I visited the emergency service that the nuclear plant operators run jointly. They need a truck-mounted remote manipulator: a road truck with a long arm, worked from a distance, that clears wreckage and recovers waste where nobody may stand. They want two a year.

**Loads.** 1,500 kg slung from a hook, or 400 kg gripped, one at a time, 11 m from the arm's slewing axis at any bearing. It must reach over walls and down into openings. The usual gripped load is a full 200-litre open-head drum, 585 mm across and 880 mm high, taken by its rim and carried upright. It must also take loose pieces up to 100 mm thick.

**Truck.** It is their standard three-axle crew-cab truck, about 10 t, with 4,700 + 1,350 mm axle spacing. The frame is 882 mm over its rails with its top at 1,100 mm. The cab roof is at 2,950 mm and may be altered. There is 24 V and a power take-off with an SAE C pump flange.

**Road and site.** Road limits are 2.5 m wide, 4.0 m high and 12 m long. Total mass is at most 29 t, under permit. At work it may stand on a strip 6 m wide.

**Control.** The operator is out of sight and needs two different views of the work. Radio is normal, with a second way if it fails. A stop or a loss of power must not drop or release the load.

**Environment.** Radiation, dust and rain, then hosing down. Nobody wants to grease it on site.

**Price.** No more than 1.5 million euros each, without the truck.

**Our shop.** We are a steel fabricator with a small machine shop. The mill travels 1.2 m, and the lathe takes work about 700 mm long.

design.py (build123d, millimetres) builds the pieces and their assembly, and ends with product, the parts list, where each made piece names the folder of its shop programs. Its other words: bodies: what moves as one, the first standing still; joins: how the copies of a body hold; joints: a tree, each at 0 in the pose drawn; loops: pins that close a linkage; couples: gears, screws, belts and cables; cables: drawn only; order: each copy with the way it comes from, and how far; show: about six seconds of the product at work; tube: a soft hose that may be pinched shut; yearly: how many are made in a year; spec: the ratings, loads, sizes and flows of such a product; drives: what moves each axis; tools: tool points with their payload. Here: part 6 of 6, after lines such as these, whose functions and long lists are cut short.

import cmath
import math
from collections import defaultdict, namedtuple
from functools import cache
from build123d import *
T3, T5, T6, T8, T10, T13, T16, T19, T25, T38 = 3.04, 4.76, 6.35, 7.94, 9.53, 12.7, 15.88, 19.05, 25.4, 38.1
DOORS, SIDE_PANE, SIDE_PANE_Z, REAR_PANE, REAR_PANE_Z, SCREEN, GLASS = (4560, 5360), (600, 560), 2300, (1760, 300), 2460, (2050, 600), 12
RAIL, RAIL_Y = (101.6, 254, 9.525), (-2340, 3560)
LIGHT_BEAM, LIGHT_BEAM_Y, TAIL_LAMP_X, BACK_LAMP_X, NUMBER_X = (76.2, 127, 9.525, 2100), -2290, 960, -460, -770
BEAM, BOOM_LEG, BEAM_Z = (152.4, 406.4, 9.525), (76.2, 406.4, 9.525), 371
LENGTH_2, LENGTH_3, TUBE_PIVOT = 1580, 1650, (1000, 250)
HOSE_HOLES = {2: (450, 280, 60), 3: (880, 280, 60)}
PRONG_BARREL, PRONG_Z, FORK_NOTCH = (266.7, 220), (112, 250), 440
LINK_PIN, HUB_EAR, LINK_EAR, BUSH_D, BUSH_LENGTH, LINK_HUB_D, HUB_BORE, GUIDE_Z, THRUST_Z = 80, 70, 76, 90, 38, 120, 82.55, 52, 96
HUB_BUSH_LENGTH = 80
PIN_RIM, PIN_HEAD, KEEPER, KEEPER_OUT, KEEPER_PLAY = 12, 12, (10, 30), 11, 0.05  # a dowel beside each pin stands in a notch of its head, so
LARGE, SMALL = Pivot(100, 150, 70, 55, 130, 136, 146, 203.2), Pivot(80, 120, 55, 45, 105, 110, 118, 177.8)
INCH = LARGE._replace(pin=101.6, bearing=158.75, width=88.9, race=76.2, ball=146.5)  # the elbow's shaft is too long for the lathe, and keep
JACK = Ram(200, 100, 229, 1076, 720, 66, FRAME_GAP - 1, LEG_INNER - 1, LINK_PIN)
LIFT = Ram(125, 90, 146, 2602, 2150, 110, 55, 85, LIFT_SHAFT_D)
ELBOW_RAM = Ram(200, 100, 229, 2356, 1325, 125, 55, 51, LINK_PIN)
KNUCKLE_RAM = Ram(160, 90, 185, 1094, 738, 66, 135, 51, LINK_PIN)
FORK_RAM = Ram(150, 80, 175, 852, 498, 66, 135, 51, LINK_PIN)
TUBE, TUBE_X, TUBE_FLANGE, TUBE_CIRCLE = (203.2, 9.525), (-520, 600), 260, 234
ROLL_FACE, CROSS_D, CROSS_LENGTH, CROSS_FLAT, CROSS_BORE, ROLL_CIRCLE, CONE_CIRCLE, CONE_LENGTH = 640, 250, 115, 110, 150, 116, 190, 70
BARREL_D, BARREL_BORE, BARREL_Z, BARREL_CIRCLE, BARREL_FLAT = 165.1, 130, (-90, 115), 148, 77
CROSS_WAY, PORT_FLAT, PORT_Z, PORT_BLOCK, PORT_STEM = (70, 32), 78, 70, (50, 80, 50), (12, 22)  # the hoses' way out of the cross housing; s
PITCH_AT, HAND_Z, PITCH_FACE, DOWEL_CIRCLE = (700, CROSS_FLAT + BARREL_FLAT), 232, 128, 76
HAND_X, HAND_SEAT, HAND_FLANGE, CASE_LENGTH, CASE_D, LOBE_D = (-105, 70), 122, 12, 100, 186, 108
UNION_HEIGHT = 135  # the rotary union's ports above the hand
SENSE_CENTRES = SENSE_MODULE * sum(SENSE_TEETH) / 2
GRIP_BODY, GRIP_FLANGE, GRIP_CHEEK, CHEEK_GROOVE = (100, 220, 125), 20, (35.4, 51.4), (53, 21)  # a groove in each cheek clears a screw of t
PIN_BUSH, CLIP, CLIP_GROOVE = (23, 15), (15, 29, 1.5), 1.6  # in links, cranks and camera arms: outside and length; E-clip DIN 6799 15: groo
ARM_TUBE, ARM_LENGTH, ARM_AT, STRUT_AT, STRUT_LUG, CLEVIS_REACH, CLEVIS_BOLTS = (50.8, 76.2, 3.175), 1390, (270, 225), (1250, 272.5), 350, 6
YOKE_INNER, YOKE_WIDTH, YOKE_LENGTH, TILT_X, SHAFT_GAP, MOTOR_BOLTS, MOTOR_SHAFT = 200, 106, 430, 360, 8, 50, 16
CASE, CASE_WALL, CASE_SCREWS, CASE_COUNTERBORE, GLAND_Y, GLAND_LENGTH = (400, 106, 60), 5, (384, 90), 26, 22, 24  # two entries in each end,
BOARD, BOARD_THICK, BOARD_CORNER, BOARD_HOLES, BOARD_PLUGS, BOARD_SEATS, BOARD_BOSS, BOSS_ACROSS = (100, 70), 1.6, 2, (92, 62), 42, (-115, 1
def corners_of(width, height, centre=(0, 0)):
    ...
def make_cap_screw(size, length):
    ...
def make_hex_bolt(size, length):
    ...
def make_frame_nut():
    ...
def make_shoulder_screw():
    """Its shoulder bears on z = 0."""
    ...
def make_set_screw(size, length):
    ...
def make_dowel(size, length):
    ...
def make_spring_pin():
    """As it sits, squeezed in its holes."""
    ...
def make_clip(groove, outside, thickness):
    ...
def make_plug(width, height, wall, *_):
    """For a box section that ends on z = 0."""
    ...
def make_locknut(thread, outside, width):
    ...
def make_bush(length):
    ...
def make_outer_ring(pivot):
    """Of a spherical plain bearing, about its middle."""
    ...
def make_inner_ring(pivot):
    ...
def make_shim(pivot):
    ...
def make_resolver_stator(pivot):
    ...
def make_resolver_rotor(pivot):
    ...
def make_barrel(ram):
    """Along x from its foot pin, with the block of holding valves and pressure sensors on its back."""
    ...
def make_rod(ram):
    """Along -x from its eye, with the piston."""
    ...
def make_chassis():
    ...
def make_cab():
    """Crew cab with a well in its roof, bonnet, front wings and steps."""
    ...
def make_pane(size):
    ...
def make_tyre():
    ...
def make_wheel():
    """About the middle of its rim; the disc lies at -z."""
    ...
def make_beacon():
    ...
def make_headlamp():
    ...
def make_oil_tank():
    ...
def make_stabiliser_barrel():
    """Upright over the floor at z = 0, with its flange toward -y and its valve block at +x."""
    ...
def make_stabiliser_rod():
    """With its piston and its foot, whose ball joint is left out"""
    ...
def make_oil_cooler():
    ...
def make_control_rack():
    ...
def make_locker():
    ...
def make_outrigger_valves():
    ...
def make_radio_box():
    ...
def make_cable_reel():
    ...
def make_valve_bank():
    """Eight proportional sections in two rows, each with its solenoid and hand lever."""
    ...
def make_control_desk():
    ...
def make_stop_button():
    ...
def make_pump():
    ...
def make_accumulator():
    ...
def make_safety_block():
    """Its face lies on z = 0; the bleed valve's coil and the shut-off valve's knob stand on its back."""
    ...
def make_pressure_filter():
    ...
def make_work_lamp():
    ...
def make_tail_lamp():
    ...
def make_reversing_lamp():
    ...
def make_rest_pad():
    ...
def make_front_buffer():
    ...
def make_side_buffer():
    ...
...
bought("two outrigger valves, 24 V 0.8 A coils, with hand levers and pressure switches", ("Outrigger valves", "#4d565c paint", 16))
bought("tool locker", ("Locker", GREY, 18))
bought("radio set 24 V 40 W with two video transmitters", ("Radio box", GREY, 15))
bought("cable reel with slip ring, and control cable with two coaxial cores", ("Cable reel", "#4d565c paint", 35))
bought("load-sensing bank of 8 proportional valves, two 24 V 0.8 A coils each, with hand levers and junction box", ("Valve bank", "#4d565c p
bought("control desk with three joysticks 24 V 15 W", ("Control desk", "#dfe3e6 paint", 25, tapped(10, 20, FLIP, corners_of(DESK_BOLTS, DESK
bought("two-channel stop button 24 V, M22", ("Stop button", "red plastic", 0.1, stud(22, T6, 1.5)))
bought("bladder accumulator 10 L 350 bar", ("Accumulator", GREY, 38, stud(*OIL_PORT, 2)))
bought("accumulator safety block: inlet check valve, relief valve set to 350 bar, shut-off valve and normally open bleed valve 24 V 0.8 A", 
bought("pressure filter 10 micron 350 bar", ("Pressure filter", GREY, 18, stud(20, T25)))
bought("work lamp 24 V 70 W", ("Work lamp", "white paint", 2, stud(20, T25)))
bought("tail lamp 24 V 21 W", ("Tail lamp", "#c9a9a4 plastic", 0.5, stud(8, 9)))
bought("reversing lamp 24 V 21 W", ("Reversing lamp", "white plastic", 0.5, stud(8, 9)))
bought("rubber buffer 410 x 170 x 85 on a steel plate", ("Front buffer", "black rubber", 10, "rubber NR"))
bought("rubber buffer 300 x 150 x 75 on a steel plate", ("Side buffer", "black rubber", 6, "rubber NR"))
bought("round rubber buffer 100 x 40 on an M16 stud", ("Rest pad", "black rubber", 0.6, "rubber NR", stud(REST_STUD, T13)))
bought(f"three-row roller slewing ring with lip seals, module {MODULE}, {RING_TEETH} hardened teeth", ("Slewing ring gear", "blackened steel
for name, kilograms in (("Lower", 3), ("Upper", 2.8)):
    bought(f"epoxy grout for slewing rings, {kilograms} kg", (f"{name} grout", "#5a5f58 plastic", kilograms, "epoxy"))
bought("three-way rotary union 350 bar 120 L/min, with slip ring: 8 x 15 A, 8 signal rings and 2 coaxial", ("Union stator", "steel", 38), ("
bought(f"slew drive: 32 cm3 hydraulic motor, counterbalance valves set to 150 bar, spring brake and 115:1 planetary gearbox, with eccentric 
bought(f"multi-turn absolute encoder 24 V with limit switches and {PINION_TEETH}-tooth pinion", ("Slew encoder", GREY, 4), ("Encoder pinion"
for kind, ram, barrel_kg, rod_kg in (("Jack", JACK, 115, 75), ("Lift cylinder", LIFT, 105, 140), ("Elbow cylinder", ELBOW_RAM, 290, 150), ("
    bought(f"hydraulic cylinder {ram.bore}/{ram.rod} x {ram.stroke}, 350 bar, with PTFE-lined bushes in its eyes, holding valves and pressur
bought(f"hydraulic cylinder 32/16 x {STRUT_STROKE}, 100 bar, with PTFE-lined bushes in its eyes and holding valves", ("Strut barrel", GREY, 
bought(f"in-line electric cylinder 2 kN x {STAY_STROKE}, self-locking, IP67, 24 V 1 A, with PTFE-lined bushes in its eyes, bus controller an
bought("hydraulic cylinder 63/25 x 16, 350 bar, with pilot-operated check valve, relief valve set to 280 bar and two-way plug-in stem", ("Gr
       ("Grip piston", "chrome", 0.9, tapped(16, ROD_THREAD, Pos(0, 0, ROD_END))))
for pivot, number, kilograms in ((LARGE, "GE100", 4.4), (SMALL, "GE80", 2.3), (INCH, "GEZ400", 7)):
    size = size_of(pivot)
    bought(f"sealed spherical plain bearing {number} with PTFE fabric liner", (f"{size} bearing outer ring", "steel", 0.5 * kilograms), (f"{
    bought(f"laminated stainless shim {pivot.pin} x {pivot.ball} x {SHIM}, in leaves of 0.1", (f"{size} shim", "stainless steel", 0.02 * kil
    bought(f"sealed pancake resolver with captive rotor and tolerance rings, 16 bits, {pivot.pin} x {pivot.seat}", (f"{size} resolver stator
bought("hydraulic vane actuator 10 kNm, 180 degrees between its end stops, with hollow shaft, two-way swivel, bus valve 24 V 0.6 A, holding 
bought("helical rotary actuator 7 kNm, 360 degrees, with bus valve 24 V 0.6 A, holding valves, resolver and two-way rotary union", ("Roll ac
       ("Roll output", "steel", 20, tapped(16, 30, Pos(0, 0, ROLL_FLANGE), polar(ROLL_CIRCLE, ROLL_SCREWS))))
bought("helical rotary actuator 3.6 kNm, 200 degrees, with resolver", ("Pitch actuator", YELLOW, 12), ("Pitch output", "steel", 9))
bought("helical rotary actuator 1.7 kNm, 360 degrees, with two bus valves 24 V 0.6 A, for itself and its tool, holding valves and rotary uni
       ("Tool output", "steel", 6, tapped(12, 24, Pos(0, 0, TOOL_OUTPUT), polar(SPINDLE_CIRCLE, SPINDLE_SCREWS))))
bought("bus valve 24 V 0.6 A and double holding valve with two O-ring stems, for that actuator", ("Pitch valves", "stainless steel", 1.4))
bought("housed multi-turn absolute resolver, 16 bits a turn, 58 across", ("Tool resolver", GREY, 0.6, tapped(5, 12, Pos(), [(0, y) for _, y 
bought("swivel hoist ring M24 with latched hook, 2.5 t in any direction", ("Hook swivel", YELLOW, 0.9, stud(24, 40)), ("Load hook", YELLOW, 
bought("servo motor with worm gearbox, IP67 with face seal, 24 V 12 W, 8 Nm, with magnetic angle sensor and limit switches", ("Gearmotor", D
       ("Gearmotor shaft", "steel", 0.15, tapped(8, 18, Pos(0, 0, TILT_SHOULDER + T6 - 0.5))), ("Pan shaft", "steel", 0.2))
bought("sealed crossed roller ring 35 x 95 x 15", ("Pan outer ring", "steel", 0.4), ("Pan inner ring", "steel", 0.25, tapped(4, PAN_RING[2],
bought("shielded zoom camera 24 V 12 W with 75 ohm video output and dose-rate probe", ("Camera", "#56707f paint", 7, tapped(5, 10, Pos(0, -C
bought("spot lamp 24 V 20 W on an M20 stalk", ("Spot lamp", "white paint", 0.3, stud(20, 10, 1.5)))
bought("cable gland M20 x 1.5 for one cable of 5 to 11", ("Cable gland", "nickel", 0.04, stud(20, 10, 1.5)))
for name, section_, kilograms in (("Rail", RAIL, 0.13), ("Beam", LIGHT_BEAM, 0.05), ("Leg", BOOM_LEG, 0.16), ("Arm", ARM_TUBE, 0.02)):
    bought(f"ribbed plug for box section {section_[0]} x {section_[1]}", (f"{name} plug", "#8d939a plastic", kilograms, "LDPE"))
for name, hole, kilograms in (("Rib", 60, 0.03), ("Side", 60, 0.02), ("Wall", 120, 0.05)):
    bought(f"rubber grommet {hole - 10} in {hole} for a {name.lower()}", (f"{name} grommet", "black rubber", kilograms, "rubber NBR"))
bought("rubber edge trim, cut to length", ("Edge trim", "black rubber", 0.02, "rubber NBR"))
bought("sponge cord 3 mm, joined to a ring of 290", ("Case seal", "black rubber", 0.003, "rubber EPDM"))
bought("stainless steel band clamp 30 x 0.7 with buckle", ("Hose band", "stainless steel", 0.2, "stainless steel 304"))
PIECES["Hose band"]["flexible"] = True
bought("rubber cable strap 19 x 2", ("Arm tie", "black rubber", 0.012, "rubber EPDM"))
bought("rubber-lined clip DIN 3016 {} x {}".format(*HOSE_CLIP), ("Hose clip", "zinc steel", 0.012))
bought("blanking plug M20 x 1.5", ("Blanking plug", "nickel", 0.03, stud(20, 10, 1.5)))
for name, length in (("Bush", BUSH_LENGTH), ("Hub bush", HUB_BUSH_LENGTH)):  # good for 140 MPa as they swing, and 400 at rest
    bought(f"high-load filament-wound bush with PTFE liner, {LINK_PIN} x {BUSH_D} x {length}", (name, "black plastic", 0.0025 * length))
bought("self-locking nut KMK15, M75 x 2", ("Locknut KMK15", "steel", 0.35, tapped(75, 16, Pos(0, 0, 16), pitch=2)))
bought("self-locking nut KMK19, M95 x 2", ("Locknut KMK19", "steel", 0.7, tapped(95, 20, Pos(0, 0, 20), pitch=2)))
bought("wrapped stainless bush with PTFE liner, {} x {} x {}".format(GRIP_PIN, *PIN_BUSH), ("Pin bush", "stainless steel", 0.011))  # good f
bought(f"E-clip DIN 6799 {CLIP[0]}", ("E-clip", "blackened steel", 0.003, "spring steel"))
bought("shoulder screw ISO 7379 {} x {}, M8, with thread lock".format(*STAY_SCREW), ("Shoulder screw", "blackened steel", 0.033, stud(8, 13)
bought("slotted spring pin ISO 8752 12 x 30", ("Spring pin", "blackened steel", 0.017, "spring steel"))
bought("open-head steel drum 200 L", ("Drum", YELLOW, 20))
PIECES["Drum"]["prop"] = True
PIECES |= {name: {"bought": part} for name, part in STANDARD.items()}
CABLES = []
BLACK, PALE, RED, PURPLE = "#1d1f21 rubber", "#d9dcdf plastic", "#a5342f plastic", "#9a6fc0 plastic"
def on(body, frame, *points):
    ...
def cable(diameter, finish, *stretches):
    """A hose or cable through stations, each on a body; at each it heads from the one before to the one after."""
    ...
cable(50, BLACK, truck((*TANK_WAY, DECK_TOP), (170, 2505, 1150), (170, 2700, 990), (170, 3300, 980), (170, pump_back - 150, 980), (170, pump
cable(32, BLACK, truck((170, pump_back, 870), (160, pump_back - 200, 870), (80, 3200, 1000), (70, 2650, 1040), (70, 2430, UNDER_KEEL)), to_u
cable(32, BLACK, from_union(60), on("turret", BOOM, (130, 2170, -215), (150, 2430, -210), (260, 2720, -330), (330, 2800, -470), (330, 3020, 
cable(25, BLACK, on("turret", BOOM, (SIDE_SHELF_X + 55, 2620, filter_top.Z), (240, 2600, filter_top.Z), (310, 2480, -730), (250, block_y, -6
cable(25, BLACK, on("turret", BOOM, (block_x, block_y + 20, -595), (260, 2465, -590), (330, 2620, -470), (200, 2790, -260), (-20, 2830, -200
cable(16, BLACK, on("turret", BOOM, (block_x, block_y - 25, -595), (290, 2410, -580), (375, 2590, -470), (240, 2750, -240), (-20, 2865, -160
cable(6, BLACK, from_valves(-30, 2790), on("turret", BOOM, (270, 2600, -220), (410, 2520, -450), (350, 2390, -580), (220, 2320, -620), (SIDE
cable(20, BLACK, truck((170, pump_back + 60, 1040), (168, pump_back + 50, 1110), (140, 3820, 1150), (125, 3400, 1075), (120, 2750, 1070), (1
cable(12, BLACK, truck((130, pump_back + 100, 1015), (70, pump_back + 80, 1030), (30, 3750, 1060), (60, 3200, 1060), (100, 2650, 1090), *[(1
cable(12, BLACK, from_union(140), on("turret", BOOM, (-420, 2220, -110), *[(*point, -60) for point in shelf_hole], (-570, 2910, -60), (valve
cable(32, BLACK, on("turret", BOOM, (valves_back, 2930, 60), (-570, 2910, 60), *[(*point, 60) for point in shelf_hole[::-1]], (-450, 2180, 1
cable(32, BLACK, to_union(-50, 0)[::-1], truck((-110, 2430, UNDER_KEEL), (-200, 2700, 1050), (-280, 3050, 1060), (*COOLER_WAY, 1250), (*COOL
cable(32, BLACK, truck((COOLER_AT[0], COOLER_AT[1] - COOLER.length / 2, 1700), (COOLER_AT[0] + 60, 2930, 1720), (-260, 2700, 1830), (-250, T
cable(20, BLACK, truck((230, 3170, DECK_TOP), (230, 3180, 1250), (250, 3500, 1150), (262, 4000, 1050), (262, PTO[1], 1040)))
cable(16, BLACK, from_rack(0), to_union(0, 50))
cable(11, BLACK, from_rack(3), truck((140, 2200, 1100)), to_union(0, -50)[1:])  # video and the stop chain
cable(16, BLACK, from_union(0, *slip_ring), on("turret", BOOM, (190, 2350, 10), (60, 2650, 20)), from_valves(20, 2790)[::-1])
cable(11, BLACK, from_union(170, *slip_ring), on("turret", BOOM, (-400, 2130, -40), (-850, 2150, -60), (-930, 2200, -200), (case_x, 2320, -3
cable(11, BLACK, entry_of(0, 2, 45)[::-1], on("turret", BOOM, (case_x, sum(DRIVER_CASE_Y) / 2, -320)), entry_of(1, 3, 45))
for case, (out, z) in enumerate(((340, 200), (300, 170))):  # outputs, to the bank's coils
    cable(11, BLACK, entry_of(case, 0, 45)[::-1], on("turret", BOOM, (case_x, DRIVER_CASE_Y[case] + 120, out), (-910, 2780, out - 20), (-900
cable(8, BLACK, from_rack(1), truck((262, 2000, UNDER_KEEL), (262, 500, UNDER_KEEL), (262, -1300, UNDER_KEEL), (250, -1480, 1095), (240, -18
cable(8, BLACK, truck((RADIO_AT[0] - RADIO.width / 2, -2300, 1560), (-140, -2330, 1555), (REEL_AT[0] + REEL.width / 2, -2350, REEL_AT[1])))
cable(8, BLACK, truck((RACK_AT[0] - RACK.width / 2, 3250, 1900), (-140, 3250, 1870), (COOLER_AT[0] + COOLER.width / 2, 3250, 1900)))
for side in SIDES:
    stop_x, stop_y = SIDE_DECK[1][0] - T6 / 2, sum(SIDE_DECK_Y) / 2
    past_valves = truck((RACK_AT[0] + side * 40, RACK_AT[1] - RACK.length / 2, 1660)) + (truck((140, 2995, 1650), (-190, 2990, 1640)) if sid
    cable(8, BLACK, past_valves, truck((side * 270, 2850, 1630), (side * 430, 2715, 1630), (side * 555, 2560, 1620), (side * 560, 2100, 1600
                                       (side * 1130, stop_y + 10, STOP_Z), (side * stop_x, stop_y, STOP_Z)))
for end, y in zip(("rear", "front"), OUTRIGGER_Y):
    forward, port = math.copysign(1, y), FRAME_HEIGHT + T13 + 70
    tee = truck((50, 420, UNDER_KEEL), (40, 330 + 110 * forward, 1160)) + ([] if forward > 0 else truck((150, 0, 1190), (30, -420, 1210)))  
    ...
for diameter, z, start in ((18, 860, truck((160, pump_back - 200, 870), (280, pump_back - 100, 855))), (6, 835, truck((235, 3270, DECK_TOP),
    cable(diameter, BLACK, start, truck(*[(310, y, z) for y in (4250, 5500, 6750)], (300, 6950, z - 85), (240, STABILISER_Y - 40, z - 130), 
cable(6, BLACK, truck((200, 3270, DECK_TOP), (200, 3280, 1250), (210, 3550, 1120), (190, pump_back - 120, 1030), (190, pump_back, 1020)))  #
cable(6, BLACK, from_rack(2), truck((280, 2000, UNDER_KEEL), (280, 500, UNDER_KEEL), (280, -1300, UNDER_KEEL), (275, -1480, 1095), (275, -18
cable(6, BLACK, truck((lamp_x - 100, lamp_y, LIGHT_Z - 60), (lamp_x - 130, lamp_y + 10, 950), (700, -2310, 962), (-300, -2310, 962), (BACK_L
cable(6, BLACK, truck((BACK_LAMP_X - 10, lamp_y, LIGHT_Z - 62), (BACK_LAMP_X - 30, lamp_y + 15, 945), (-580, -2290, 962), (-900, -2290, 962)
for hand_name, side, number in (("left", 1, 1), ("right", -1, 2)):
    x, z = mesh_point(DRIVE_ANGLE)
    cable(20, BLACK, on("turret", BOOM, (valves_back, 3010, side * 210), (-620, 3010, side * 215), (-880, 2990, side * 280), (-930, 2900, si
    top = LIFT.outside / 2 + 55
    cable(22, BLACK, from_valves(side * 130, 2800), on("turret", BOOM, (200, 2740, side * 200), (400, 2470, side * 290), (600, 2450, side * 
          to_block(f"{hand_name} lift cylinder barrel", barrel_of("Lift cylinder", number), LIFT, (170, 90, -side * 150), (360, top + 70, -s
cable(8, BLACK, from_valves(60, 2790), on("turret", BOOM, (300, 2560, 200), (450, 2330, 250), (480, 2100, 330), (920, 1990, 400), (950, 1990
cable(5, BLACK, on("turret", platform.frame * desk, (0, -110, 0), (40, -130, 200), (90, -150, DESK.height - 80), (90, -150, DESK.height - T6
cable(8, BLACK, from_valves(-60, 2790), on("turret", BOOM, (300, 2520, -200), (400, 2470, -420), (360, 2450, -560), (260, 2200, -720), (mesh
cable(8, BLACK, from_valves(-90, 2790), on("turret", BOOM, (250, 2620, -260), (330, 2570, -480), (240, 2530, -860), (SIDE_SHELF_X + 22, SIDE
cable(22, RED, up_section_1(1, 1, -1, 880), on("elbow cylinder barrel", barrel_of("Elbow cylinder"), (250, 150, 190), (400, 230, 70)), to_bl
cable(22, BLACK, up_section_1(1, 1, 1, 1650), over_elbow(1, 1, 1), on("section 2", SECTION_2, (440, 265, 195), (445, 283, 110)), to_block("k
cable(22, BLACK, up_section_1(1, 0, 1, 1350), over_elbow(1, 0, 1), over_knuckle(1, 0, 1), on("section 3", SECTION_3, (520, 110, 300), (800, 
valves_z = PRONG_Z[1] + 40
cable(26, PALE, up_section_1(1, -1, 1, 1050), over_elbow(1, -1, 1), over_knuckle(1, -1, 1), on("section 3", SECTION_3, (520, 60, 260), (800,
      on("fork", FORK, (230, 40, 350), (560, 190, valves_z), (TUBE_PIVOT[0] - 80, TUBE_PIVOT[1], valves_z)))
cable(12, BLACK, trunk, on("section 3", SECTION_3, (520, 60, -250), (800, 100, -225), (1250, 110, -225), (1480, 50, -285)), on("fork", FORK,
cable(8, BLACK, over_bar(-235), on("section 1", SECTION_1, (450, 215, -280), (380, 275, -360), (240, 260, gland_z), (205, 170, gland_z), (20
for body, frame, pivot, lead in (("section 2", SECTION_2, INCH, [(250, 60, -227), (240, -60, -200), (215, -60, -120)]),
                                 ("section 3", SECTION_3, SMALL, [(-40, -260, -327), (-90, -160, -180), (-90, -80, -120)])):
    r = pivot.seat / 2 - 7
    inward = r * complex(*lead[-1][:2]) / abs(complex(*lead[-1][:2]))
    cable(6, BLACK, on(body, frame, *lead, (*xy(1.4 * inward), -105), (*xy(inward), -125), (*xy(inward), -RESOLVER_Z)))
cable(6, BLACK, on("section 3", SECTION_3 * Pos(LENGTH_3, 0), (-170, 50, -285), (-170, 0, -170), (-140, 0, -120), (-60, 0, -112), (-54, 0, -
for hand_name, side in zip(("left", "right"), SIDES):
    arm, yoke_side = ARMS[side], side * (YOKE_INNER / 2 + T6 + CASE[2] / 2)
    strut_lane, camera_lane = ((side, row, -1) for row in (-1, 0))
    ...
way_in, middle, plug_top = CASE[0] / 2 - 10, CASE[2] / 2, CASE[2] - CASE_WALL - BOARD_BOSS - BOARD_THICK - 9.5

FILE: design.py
for body, seat, boards, ends in CASES:
    mouths = [(math.copysign(way_in, x), y, middle) for (x, y), end in zip(corners_of(CASE[0], 2 * GLAND_Y), ends) if end != PLUG]
    if not boards:
        cable(5, BLACK, on(body, seat, mouths[0], (0, mouths[0][1], middle + 10), mouths[1]))
    elif len(boards) == 1:  # past the tilt motor, along the floor
        for x, y, z in mouths:
            plug = boards[0] + math.copysign(BOARD_PLUGS, -x * y)
            cable(4, RED if y > 0 else BLACK, on(body, seat, (x, y, z), *([(172, y, 45), (140, y, 49), (-20, y, 49)] if x > 0 else [(x + 12, y, 24)]), (plug + math.copysign(12, x), y / 3, 22), (plug, -18, 32), (plug, -18, plug_top)))
        plug = boards[0] + BOARD_PLUGS
        cable(4, BLACK, on(body, seat, (plug, -10, plug_top), (plug + 3, -10, 28), (plug + 30, -6, 22), (TILT_X - YOKE_LENGTH + CASE[0] / 2 - 130, 0, 22)))
    else:
        for x, y, z in mouths:
            for board in boards:
                side = math.copysign(1, x)
                plug = board + side * BOARD_PLUGS
                cable(4, RED if side < 0 else BLACK, on(body, seat, (x, y, z), (x - side * 10, y, 22), (plug + side * 9, y / 2 - 10, 20), (plug, -18, 32), (plug, -18, plug_top)))

# Round the wrist
fork_tip = FORK * Pos(*TUBE_PIVOT)
cable(14, BLACK, on("fork", fork_tip, (-80, -40, valves_z), (-200, -90, 285), (-450, -200, 230), (-560, -260, 0), (-450, -200, -230), (-200, -90, -285), (-80, -40, -valves_z)))
# Pressure and return reach the roll actuator through the swivel in the left vane shaft, and supply and bus through the right shaft
for diameter, side, y in ((10, 1, 6), (10, 1, -6), (8, -1, 0)):
    lane = side * 6
    cable(diameter, BLACK, on("tube", WRIST, *[(0, y, side * z) for z in (PRONG_Z[1] + 15, 120, 45)], (12, y, side * 15), (45, y, lane), (120, y, lane), (TUBE_X[1] + T19 - 400, 4 * y, 4 * lane)))
# They pass through the roll actuator's union to the bus valves of pitch, tool roll and grip, so that these hoses turn with the cross housing
way_x, union = ROLL_FACE + CROSS_WAY[0], HAND_X[0] + 11 - UNION_HEIGHT
way_out = on("cross housing", ROLL, (way_x, -60, 0), (way_x, -CROSS_D / 2 - 10, 0), (way_x - 60, -185, 10))
cable(26, PALE, on("cross housing", ROLL, (ROLL_FACE + 8, 0, 0), (way_x - 20, -10, 0)), way_out, on("cross housing", ROLL, (440, -150, 70), (230, -90, 160), (160, 20, 185), (160, 120, 205)),
      on("hand", HAND, (-470, -135, -8), (-374, -110, -8), (union - 50, -95, 0), (union - 10, -49, 0)))
cable(20, PALE, way_out[2:], on("cross housing", ROLL, (560, -110, 90), (530, 30, 130), (510, 150, 80), (PITCH_AT[0] - PORT_FLAT - PORT_BLOCK[2], PITCH_AT[1], BARREL_Z[1] - PORT_Z)))
# The hand's signal lead hangs in a loop of 1.6 m, which is long enough for the full roll and pitch
cable(12, PALE, on("fork", fork_tip, (-70, 50, PRONG_Z[1] + 60), (-60, 85, 390), (-90, 55, 520), (-145, -50, 735)), on("hand", HAND, (-685, -260, 580), (-495, -190, 445), (-350, -110, 250), (union - 15, -15, 90), (union, 0, 34)))
cable(6, BLACK, on("hand", HAND, (union, -49, 0), (union + 25, -95, 0), (-90, -SENSE_CENTRES, 0), (HAND_X[1] + HAND_FLANGE - 95, -SENSE_CENTRES, 0)))
cable(5, BLACK, on("tool", GRIPPER, (10, -GRIP_BODY[1] / 2, 0), (30, -180, 0), (92, -320, 0), (151, -440, 0), (240, -500, 0)))  # earthing lead


def copies(name, piece):
    return [place * piece for place in PLACES[name]]


if __name__ == "__main__":
    assembly = Compound(children=[
        *copies("Chassis", make_chassis()),  # Chassis
        *copies("Cab", make_cab()),  # Cab
        *copies("Wheel", make_wheel()),  # Wheel
        *copies("Tyre", make_tyre()),  # Tyre
        *copies("Side window", make_pane(SIDE_PANE)),  # Side window
        *copies("Rear window", make_pane(REAR_PANE)),  # Rear window
        *copies("Windscreen", make_pane(SCREEN)),  # Windscreen
        *copies("Beacon", make_beacon()),  # Beacon
        *copies("Headlamp", make_headlamp()),  # Headlamp
        *copies("Pump", make_pump()),  # Pump
        *copies("Cap screw M12x40 with thread lock", make_cap_screw(12, 40)),  # Cap screw M12x40 with thread lock
        *copies("Pedestal floor", make_pedestal_floor()),  # Pedestal floor
        *copies("Subframe rail", make_subframe_rail()),  # Subframe rail
        *copies("Rail spacer", make_rail_spacer()),  # Rail spacer
        *copies("Tail rail", make_tail_rail()),  # Tail rail
        *copies("Fore rail", make_fore_rail()),  # Fore rail
        *copies("Pedestal wall", make_pedestal_wall()),  # Pedestal wall
        *copies("Bulkhead", make_bulkhead()),  # Bulkhead
        *copies("Ring seat", make_ring_seat()),  # Ring seat
        *copies("Pedestal lid", make_pedestal_lid()),  # Pedestal lid
        *copies("Shear plate", make_shear_plate()),  # Shear plate
        *copies("Side deck", make_side_deck()),  # Side deck
        *copies("Mudguard", make_mudguard()),  # Mudguard
        *copies("Tank deck", make_tank_deck()),  # Tank deck
        *copies("Keel plate", make_keel_plate()),  # Keel plate
        *copies("Keel wall", make_keel_wall()),  # Keel wall
        *copies("Fore deck", make_fore_deck()),  # Fore deck
        *copies("Tail web", make_tail_web()),  # Tail web
        *copies("Tail cap", make_tail_cap()),  # Tail cap
        *copies("Tail top", make_tail_top()),  # Tail top
        *copies("Light beam", make_light_beam()),  # Light beam
        *copies("Outrigger frame", make_outrigger_frame()),  # Outrigger frame
        *copies("Frame cover", make_frame_cover()),  # Frame cover
        *copies("Pin collar", make_pin_collar()),  # Pin collar
        *copies("Rest post", make_rest_post()),  # Rest post
        *copies("Rest bar", make_rest_bar()),  # Rest bar
        *copies("Rest cap", make_rest_cap()),  # Rest cap
        *copies("Rest horn", make_rest_horn()),  # Rest horn
        *copies("Rest pad", make_rest_pad()),  # Rest pad
        *copies("Rail plug", make_plug(*RAIL)),  # Rail plug
        *copies("Beam plug", make_plug(*LIGHT_BEAM)),  # Beam plug
        *copies("Bolt M20x50", make_hex_bolt(20, 50)),  # Bolt M20x50
        *copies("Frame nut", make_frame_nut()),  # Frame nut
        *copies("Stabiliser barrel", make_stabiliser_barrel()),  # Stabiliser barrel
        *copies("Stabiliser rod", make_stabiliser_rod()),  # Stabiliser rod
        *copies("Frame tie", make_frame_tie()),  # Frame tie
        *copies("Leg hub", make_leg_hub()),  # Leg hub
        *copies("Leg side", make_leg_side()),  # Leg side
        *copies("Leg belly", make_leg_belly()),  # Leg belly
        *copies("Leg top", make_leg_top()),  # Leg top
        *copies("Bush", make_bush(BUSH_LENGTH)),  # Bush
        *copies("Hub bush", make_bush(HUB_BUSH_LENGTH)),  # Hub bush
        *copies("Dowel 10x30", make_dowel(*KEEPER)),  # Dowel 10x30
        *copies("Outrigger pin", make_outrigger_pin()),  # Outrigger pin
        *copies("Link pin", make_link_pin()),  # Link pin
        *copies("Locknut KMK15", make_locknut(75, 98, 16)),  # Locknut KMK15
        *copies("Foot plate", make_foot_plate()),  # Foot plate
        *copies("Foot lug", make_foot_lug()),  # Foot lug
        *copies("Jack barrel", make_barrel(JACK)),  # Jack barrel
        *copies("Jack rod", make_rod(JACK)),  # Jack rod
        *copies("Outrigger valves", make_outrigger_valves()),  # Outrigger valves
        *copies("Bolt M10x20 with thread lock", make_hex_bolt(10, 20)),  # Bolt M10x20 with thread lock
        *copies("Oil tank", make_oil_tank()),  # Oil tank
        *copies("Oil cooler", make_oil_cooler()),  # Oil cooler
        *copies("Control rack", make_control_rack()),  # Control rack
        *copies("Locker", make_locker()),  # Locker
        *copies("Stop button", make_stop_button()),  # Stop button
        *copies("Radio box", make_radio_box()),  # Radio box
        *copies("Cable reel", make_cable_reel()),  # Cable reel
        *copies("Tail lamp", make_tail_lamp()),  # Tail lamp
        *copies("Reversing lamp", make_reversing_lamp()),  # Reversing lamp
        *copies("Number plate", make_number_plate()),  # Number plate
        *copies("Bolt M8x12 with thread lock", make_hex_bolt(8, 12)),  # Bolt M8x12 with thread lock
        *copies("Bolt M8x55 with thread lock", make_hex_bolt(8, 55)),  # Bolt M8x55 with thread lock
        *copies("Front buffer", make_front_buffer()),  # Front buffer
        *copies("Cap screw M8x16 with thread lock", make_cap_screw(8, 16)),  # Cap screw M8x16 with thread lock
        *copies("Slewing ring gear", make_slewing_ring_gear()),  # Slewing ring gear
        *copies("Slewing ring inner", make_slewing_ring_inner()),  # Slewing ring inner
        *copies("Lower grout", make_lower_grout()),  # Lower grout
        *copies("Upper grout", make_upper_grout()),  # Upper grout
        *copies("Gear guard", make_gear_guard()),  # Gear guard
        *copies("Guard lug", make_guard_lug()),  # Guard lug
        *copies("Union stator", make_union_stator()),  # Union stator
        *copies("Union rotor", make_union_rotor()),  # Union rotor
        *copies("Union arm", make_union_arm()),  # Union arm
        *copies("Bolt M24x140 with thread lock", make_hex_bolt(24, 140)),  # Bolt M24x140 with thread lock
        *copies("Bolt M24x160 with thread lock", make_hex_bolt(24, 160)),  # Bolt M24x160 with thread lock
        *copies("Turret base", make_turret_base()),  # Turret base
        *copies("Platform bearer", make_platform_bearer()),  # Platform bearer
        *copies("Drive seat", make_drive_seat()),  # Drive seat
        *copies("Turret front", make_turret_front()),  # Turret front
        *copies("Turret back", make_turret_back()),  # Turret back
        *copies("Inner cheek", make_inner_cheek()),  # Inner cheek

        *copies("Cheek boss", make_cheek_boss()),  # Cheek boss
        *copies("Outer cheek", make_outer_cheek()),  # Outer cheek
        *copies("Pin boss", make_pin_boss()),  # Pin boss
        *copies("Lift foot lug", make_lift_foot_lug()),  # Lift foot lug
        *copies("Lift foot web", make_lift_foot_web()),  # Lift foot web
        *copies("Valve shelf", make_valve_shelf()),  # Valve shelf
        *copies("Side shelf", make_side_shelf()),  # Side shelf
        *copies("Slew drive", make_slew_drive()),  # Slew drive
        *copies("Slew drive shaft", make_slew_drive_shaft()),  # Slew drive shaft
        *copies("Bolt M16x40 with thread lock", make_hex_bolt(16, 40)),  # Bolt M16x40 with thread lock
        *copies("Bolt M16x100 with thread lock", make_hex_bolt(16, 100)),  # Bolt M16x100 with thread lock
        *copies("Cap screw M16x50 with thread lock", make_cap_screw(16, 50)),  # Cap screw M16x50 with thread lock
        *copies("Slew encoder", make_slew_encoder()),  # Slew encoder
        *copies("Encoder pinion", make_encoder_pinion()),  # Encoder pinion
        *copies("Bolt M10x25 with thread lock", make_hex_bolt(10, 25)),  # Bolt M10x25 with thread lock
        *copies("Platform", make_platform()),  # Platform
        *copies("Platform leaf", make_platform_leaf()),  # Platform leaf
        *copies("Leaf bearer", make_leaf_bearer()),  # Leaf bearer
        *copies("Handrail", make_handrail()),  # Handrail
        *copies("Knee rail", make_knee_rail()),  # Knee rail
        *copies("Desk stand", make_desk_stand()),  # Desk stand
        *copies("Desk plate", make_desk_plate()),  # Desk plate
        *copies("Control desk", make_control_desk()),  # Control desk
        *copies("Bolt M12x30 with thread lock", make_hex_bolt(12, 30)),  # Bolt M12x30 with thread lock
        *copies("Valve bank", make_valve_bank()),  # Valve bank
        *copies("Accumulator", make_accumulator()),  # Accumulator
        *copies("Safety block", make_safety_block()),  # Safety block
        *copies("Cap screw M8x110 with thread lock", make_cap_screw(8, 110)),  # Cap screw M8x110 with thread lock
        *copies("Pressure filter", make_pressure_filter()),  # Pressure filter
        *copies("Work lamp", make_work_lamp()),  # Work lamp
        *copies("Electronics case", make_electronics_case()),  # Electronics case
        *copies("Driver board", make_driver_board()),  # Driver board
        *copies("Cap screw M3x6 with thread lock", make_cap_screw(3, 6)),  # Cap screw M3x6 with thread lock
        *copies("Case seal", make_case_seal()),  # Case seal
        *copies("Cable gland", make_cable_gland()),  # Cable gland
        *copies("Cap screw M5x40 with thread lock", make_cap_screw(5, 40)),  # Cap screw M5x40 with thread lock
        *copies("Cross belly", make_cross_belly()),  # Cross belly
        *copies("Boom leg", make_boom_leg()),  # Boom leg
        *copies("Shoulder hub", make_shoulder_hub()),  # Shoulder hub
        *copies("Root plate", make_root_plate()),  # Root plate
        *copies("Leg plug", make_plug(*BOOM_LEG)),  # Leg plug
        *copies("Boom beam", make_boom_beam()),  # Boom beam
        *copies("Beam cap", make_beam_cap()),  # Beam cap
        *copies("Splice web", make_splice_web()),  # Splice web
        *copies("Splice strap", make_splice_strap()),  # Splice strap
        *copies("Hose band", make_hose_band()),  # Hose band
        *copies("Lift lug", make_lift_lug()),  # Lift lug
        *copies("Gooseneck", make_gooseneck()),  # Gooseneck
        *copies("Lift boss", make_lift_boss()),  # Lift boss
        *copies("Cross wall", make_cross_wall()),  # Cross wall
        *copies("Cross rib", make_cross_rib()),  # Cross rib
        *copies("Cross back", make_cross_back()),  # Cross back
        *copies("Head plate", make_head_plate()),  # Head plate
        *copies("Head rib", make_head_rib()),  # Head rib
        *copies("Head bridge", make_head_bridge()),  # Head bridge
        *copies("Head wall", make_head_wall()),  # Head wall
        *copies("Hose bracket", make_hose_bracket()),  # Hose bracket
        *copies("Hose bar", make_hose_bar()),  # Hose bar
        *copies("Edge trim", make_edge_trim()),  # Edge trim
        *copies("Wall grommet", make_grommet(120, T13)),  # Wall grommet
        *copies("Large bearing outer ring", make_outer_ring(LARGE)),  # Large bearing outer ring
        *copies("Large bearing inner ring", make_inner_ring(LARGE)),  # Large bearing inner ring
        *copies("Large shim", make_shim(LARGE)),  # Large shim
        *copies("Blanking plug", make_blanking_plug()),  # Blanking plug
        *copies("Large resolver stator", make_resolver_stator(LARGE)),  # Large resolver stator
        *copies("Large resolver rotor", make_resolver_rotor(LARGE)),  # Large resolver rotor
        *copies("Elbow bearing outer ring", make_outer_ring(INCH)),  # Elbow bearing outer ring
        *copies("Elbow bearing inner ring", make_inner_ring(INCH)),  # Elbow bearing inner ring
        *copies("Elbow shim", make_shim(INCH)),  # Elbow shim
        *copies("Elbow resolver stator", make_resolver_stator(INCH)),  # Elbow resolver stator
        *copies("Elbow resolver rotor", make_resolver_rotor(INCH)),  # Elbow resolver rotor
        *copies("Gooseneck boss", make_gooseneck_boss()),  # Gooseneck boss
        *copies("Elbow cylinder barrel", make_barrel(ELBOW_RAM)),  # Elbow cylinder barrel
        *copies("Elbow cylinder rod", make_rod(ELBOW_RAM)),  # Elbow cylinder rod
        *copies("Foot pin", make_foot_pin()),  # Foot pin
        *copies("Link hub", make_link_hub()),  # Link hub
        *copies("Elbow guide link", make_elbow_guide_link()),  # Elbow guide link
        *copies("Shoulder pin", make_shoulder_pin()),  # Shoulder pin
        *copies("Locknut KMK19", make_locknut(95, 125, 20)),  # Locknut KMK19
        *copies("Lift cylinder barrel", make_barrel(LIFT)),  # Lift cylinder barrel
        *copies("Lift cylinder rod", make_rod(LIFT)),  # Lift cylinder rod
        *copies("Lift shaft", make_lift_shaft()),  # Lift shaft
        *copies("Set screw M12x30 with thread lock", make_set_screw(12, 30)),  # Set screw M12x30 with thread lock
        *copies("Shaft cap", make_shaft_cap()),  # Shaft cap
        *copies("Section 2 back", make_section_2_back()),  # Section 2 back
        *copies("Section 2 rib", make_section_2_rib()),  # Section 2 rib
        *copies("Section 2 side", make_section_2_side()),  # Section 2 side
        *copies("Section 2 belly", make_section_2_belly()),  # Section 2 belly
        *copies("Section 2 wall", make_section_2_wall()),  # Section 2 wall
        *copies("Elbow hub", make_elbow_hub()),  # Elbow hub
        *copies("Knuckle boss", make_knuckle_boss()),  # Knuckle boss
        *copies("Rib grommet", make_grommet(HOSE_HOLES[2][2], T19)),  # Rib grommet
        *copies("Elbow thrust link", make_elbow_thrust_link()),  # Elbow thrust link
        *copies("Knuckle guide link", make_knuckle_guide_link()),  # Knuckle guide link
        *copies("Knuckle cylinder barrel", make_barrel(KNUCKLE_RAM)),  # Knuckle cylinder barrel
        *copies("Knuckle cylinder rod", make_rod(KNUCKLE_RAM)),  # Knuckle cylinder rod
        *copies("Elbow pin", make_elbow_pin()),  # Elbow pin
        *copies("Node pin", make_node_pin()),  # Node pin
        *copies("Section 3 back", make_section_3_back()),  # Section 3 back
        *copies("Section 3 rib", make_section_3_rib()),  # Section 3 rib
        *copies("Section 3 side", make_section_3_side()),  # Section 3 side
        *copies("Section 3 belly", make_section_3_belly()),  # Section 3 belly
        *copies("Knuckle hub", make_knuckle_hub()),  # Knuckle hub
        *copies("Side grommet", make_grommet(HOSE_HOLES[3][2], T13)),  # Side grommet
        *copies("Small resolver stator", make_resolver_stator(SMALL)),  # Small resolver stator
        *copies("Small resolver rotor", make_resolver_rotor(SMALL)),  # Small resolver rotor
        *copies("Small bearing outer ring", make_outer_ring(SMALL)),  # Small bearing outer ring
        *copies("Small bearing inner ring", make_inner_ring(SMALL)),  # Small bearing inner ring
        *copies("Small shim", make_shim(SMALL)),  # Small shim
        *copies("Fork guide link", make_fork_guide_link()),  # Fork guide link
        *copies("Fork cylinder barrel", make_barrel(FORK_RAM)),  # Fork cylinder barrel
        *copies("Fork cylinder rod", make_rod(FORK_RAM)),  # Fork cylinder rod
        *copies("Knuckle thrust link", make_knuckle_thrust_link()),  # Knuckle thrust link
        *copies("Knuckle pin", make_knuckle_pin()),  # Knuckle pin
        *copies("Fork back", make_fork_back()),  # Fork back
        *copies("Fork rib", make_fork_rib()),  # Fork rib
        *copies("Fork side", make_fork_side()),  # Fork side
        *copies("Fork belly", make_fork_belly()),  # Fork belly
        *copies("Fork wall", make_fork_wall()),  # Fork wall
        *copies("Fork web", make_fork_web()),  # Fork web
        *copies("Prong barrel", make_prong_barrel()),  # Prong barrel
        *copies("Spring pin", make_spring_pin()),  # Spring pin
        *copies("Fork thrust link", make_fork_thrust_link()),  # Fork thrust link
        *copies("Side buffer", make_side_buffer()),  # Side buffer
        *copies("Wrist tube", make_wrist_tube()),  # Wrist tube
        *copies("Tube sleeve", make_tube_sleeve()),  # Tube sleeve
        *copies("Tube cap", make_tube_cap()),  # Tube cap
        *copies("Tube flange", make_tube_flange()),  # Tube flange
        *copies("Roll actuator", make_roll_actuator()),  # Roll actuator
        *copies("Roll output", make_roll_output()),  # Roll output
        *copies("Cap screw M12x35 with thread lock", make_cap_screw(12, 35)),  # Cap screw M12x35 with thread lock
        *copies("Vane actuator", make_vane_actuator()),  # Vane actuator
        *copies("Vane valves", make_vane_valves()),  # Vane valves
        *copies("Vane shaft", make_vane_shaft()),  # Vane shaft
        *copies("Cross housing", make_cross_housing()),  # Cross housing
        *copies("Pitch barrel", make_pitch_barrel()),  # Pitch barrel
        *copies("Pitch actuator", make_pitch_actuator()),  # Pitch actuator
        *copies("Pitch output", make_pitch_output()),  # Pitch output
        *copies("Cap screw M10x30 with thread lock", make_cap_screw(10, 30)),  # Cap screw M10x30 with thread lock
        *copies("Pitch valves", make_pitch_valves()),  # Pitch valves
        *copies("Cap screw M6x60 with thread lock", make_cap_screw(6, 60)),  # Cap screw M6x60 with thread lock
        *copies("Hook cone", make_hook_cone()),  # Hook cone
        *copies("Cap screw M12x30 with thread lock", make_cap_screw(12, 30)),  # Cap screw M12x30 with thread lock
        *copies("Hook swivel", make_hook_swivel()),  # Hook swivel
        *copies("Load hook", make_load_hook()),  # Load hook
        *copies("Hand housing", make_hand_housing()),  # Hand housing
        *copies("Hand hub", make_hand_hub()),  # Hand hub
        *copies("Dowel 16x40", make_dowel(16, 40)),  # Dowel 16x40
        *copies("Tool actuator", make_tool_actuator()),  # Tool actuator
        *copies("Tool output", make_tool_output()),  # Tool output
        *copies("Gear case", make_gear_case()),  # Gear case
        *copies("Cap screw M8x35 with thread lock", make_cap_screw(8, 35)),  # Cap screw M8x35 with thread lock
        *copies("Tool resolver", make_tool_resolver()),  # Tool resolver
        *copies("Tool resolver shaft", make_tool_resolver_shaft()),  # Tool resolver shaft
        *copies("Cap screw M5x20 with thread lock", make_cap_screw(5, 20)),  # Cap screw M5x20 with thread lock
        *copies("Resolver pinion", make_resolver_pinion()),  # Resolver pinion
        *copies("Set screw M5x6 with thread lock", make_set_screw(5, 6)),  # Set screw M5x6 with thread lock
        *copies("Spindle", make_spindle()),  # Spindle
        *copies("Spindle gear", make_spindle_gear()),  # Spindle gear
        *copies("Dowel 8x20", make_dowel(8, 20)),  # Dowel 8x20
        *copies("Cap screw M12x120 with thread lock", make_cap_screw(12, 120)),  # Cap screw M12x120 with thread lock
        *copies("Case cover", make_case_cover()),  # Case cover
        *copies("Cap screw M5x16 with thread lock", make_cap_screw(5, 16)),  # Cap screw M5x16 with thread lock
        *copies("Cap screw M16x220 with thread lock", make_cap_screw(16, 220)),  # Cap screw M16x220 with thread lock
        *copies("Gripper body", make_gripper_body()),  # Gripper body
        *copies("Grip cylinder", make_grip_cylinder()),  # Grip cylinder
        *copies("Grip piston", make_grip_piston()),  # Grip piston
        *copies("Crosshead", make_crosshead()),  # Crosshead
        *copies("Cap screw M16x90 with thread lock", make_cap_screw(16, 90)),  # Cap screw M16x90 with thread lock
        *copies("Pin bush", make_pin_bush()),  # Pin bush
        *copies("Drive pin", make_drive_pin()),  # Drive pin
        *copies("Bell crank", make_bell_crank()),  # Bell crank
        *copies("Body pin", make_body_pin()),  # Body pin
        *copies("E-clip", make_clip(*CLIP)),  # E-clip
        *copies("Finger link", make_finger_link()),  # Finger link
        *copies("Finger", make_finger()),  # Finger
        *copies("Rim finger", make_rim_finger()),  # Rim finger
        *copies("Toothed finger", make_toothed_finger()),  # Toothed finger
        *copies("Rim shoe", make_rim_shoe()),  # Rim shoe
        *copies("Finger pin", make_finger_pin()),  # Finger pin
        *copies("Clevis", make_clevis()),  # Clevis
        *copies("Hose clip", make_hose_clip()),  # Hose clip
        *copies("Bolt M12x20 with thread lock", make_hex_bolt(12, 20)),  # Bolt M12x20 with thread lock
        *copies("Camera arm", make_camera_arm()),  # Camera arm
        *copies("Arm hub", make_arm_hub()),  # Arm hub
        *copies("Stay lug", make_stay_lug()),  # Stay lug
        *copies("Stay barrel", make_stay_barrel()),  # Stay barrel
        *copies("Stay rod", make_stay_rod()),  # Stay rod
        *copies("Shoulder screw", make_shoulder_screw()),  # Shoulder screw
        *copies("Head pin", make_head_pin()),  # Head pin
        *copies("Arm tie", make_arm_tie()),  # Arm tie
        *copies("Arm plug", make_plug(*ARM_TUBE)),  # Arm plug
        *copies("Clevis pin", make_clevis_pin()),  # Clevis pin
        *copies("Strut barrel", make_strut_barrel()),  # Strut barrel
        *copies("Strut rod", make_strut_rod()),  # Strut rod
        *copies("Head bracket", make_head_bracket()),  # Head bracket
        *copies("Gearmotor", make_gearmotor()),  # Gearmotor
        *copies("Gearmotor shaft", make_gearmotor_shaft()),  # Gearmotor shaft
        *copies("Pan shaft", make_pan_shaft()),  # Pan shaft
        *copies("Pan spacer", make_pan_spacer()),  # Pan spacer
        *copies("Pan outer ring", make_pan_outer_ring()),  # Pan outer ring
        *copies("Pan inner ring", make_pan_inner_ring()),  # Pan inner ring
        *copies("Cap screw M4x20 with thread lock", make_cap_screw(4, 20)),  # Cap screw M4x20 with thread lock
        *copies("Cap screw M5x12 with thread lock", make_cap_screw(5, 12)),  # Cap screw M5x12 with thread lock
        *copies("Yoke top", make_yoke_top()),  # Yoke top
        *copies("Yoke leg", make_yoke_leg()),  # Yoke leg
        *copies("Camera cradle", make_camera_cradle()),  # Camera cradle
        *copies("Tilt bush", make_tilt_bush()),  # Tilt bush
        *copies("Tilt trunnion", make_tilt_trunnion()),  # Tilt trunnion
        *copies("Clamp disc", make_clamp_disc()),  # Clamp disc
        *copies("Cap screw M8x20 with thread lock", make_cap_screw(8, 20)),  # Cap screw M8x20 with thread lock
        *copies("Camera", make_camera()),  # Camera
        *copies("Camera lens", make_camera_lens()),  # Camera lens
        *copies("Spot lamp", make_spot_lamp()),  # Spot lamp
        *copies("Drum", make_drum()),  # Drum
    ])

product = {
    "name": "Truck-mounted remote manipulator",
    "yearly": 2,
    "pieces": PIECES,

    "bodies": dict(BODIES),
    "joins": JOINS,
    "joints": JOINTS,
    "loops": LOOPS,
    "couples": COUPLES,
    "drives": DRIVES,
    "tools": [{"on": hook_swivel, "at": spot(plumb), "payload_kg": 1500}, {"on": gripper_body, "at": GRIP_POINT, "payload_kg": 400}],  # one load at a time
    # Oil: power take-off, pump 120 L/min at 300 bar, outrigger valves and stabiliser, rotary union, pressure filter, safety block with its accumulator, and valve bank; back through the union and the cooler to the tank.
    #   The bank's load signal reaches the pump through the union's third way; for the outriggers, a standby valve on the pump raises it to 300 bar. The pump's case drains straight into the tank.
    #   One twin hose goes to each slew motor, cylinder and strut. The eighth section sends pressure and return up to the wrist, where a bus valve on each actuator shares them out. The bank limits the struts to 100 bar.
    #   Holding valves and the slew motors' spring brakes hold each axis without power.
    # 24 V from the truck, 60 A fuse, 20 mm cable to the control rack, which feeds and fuses six rails. A 16 mm cable of 2.5 mm2 cores takes five of them, none over 15 A, and the RS-485 bus to the turret, through the slip ring.
    #   valve rail 24 V 15 A, behind the safety relay: four driver boards, each of which drives two valves, that is four coils of 0.8 A, and measures their current, by an 11 mm cable from each case to the bank;
    #     the wrist's bus valves, by the 12 mm trunk and the hand's lead; 6 mm leads to the pump's valves and the safety block's bleed valve;
    #     the rack's outputs switch the pump's valves and the ten coils of outriggers and stabiliser, by a lead to each block, which also brings back its pressure switches
    #   camera motor rail 24 V 10 A, behind the safety relay: a purple 11 mm cable from the bank's junction box to the stay and the driver board of each head, which drives pan and tilt motors (1.5 A peak, limited at 2 A) and reads their angle sensors
    #   video rail 24 V 4 A: cameras and spot lamps, by cores of their own in the purple cables; they stay on after a stop
    #   sensor rail 24 V 2 A: bus from the bank's junction box to slew encoder, desk, resolvers and pressure sensors
    #   lamp rail 24 V 5 A: work lamp
    #   truck rail 24 V 25 A, which does not pass the slip ring: cooler fan, radio and cable reel; the truck's lighting circuit passes through the rack to the rear lamps
    # Video: a 75 ohm coaxial core runs from each camera in its purple cable to the junction box, in an 11 mm cable through the slip ring to the rack, and on to the radio's transmitters and the reel.
    # The rack's key switch frees either the outriggers or the boom, and the boom only while the pressure switches of all five feet are closed.
    # The stop buttons on both sides and on the desk, and the radio's watchdog, open the safety relay on two channels: it drops the valve and camera motor rails, which dumps the pump and bleeds the accumulator; the gripper stays shut.
    #   The desk's button has two pairs of its own, in the desk's lead and the video cable, and four of the slip ring's signal rings.
    "cables": CABLES,
    "order": machine.steps,
    "show": [
        {"move": {"shoulder": 9, "elbow": -9}, "seconds": 1.2},
        {"move": {"slew": 35, "shoulder": 16, "elbow": 8, "knuckle": -20, "fork": -22, "tube": 18, "tool roll": 90, "left pan": -25, "right pan": 25, "left tilt": 20, "right tilt": 20}, "seconds": 1.8},
        {"move": {"tool roll": -95, "wrist roll": -15, "wrist pitch": -1, "left camera arm": -20, "left level": -20, "right camera arm": 25, "right level": 25}, "seconds": 1.2},
        {"move": {"slew": 0, "shoulder": 9, "elbow": -9, "knuckle": 0, "fork": 0, "tube": 0, "wrist roll": 0, "wrist pitch": 0, "tool roll": 0, "left camera arm": 0, "left level": 0, "right camera arm": 0, "right level": 0,
                  "left pan": 0, "right pan": 0, "left tilt": 0, "right tilt": 0}, "seconds": 1.5},
        {"move": {"shoulder": 0, "elbow": 0}, "seconds": 0.8},
        {"move": {"grip": 12}, "seconds": 0.6},
    ],
    "spec": {"grams": 25500000, "volts": 24},
}
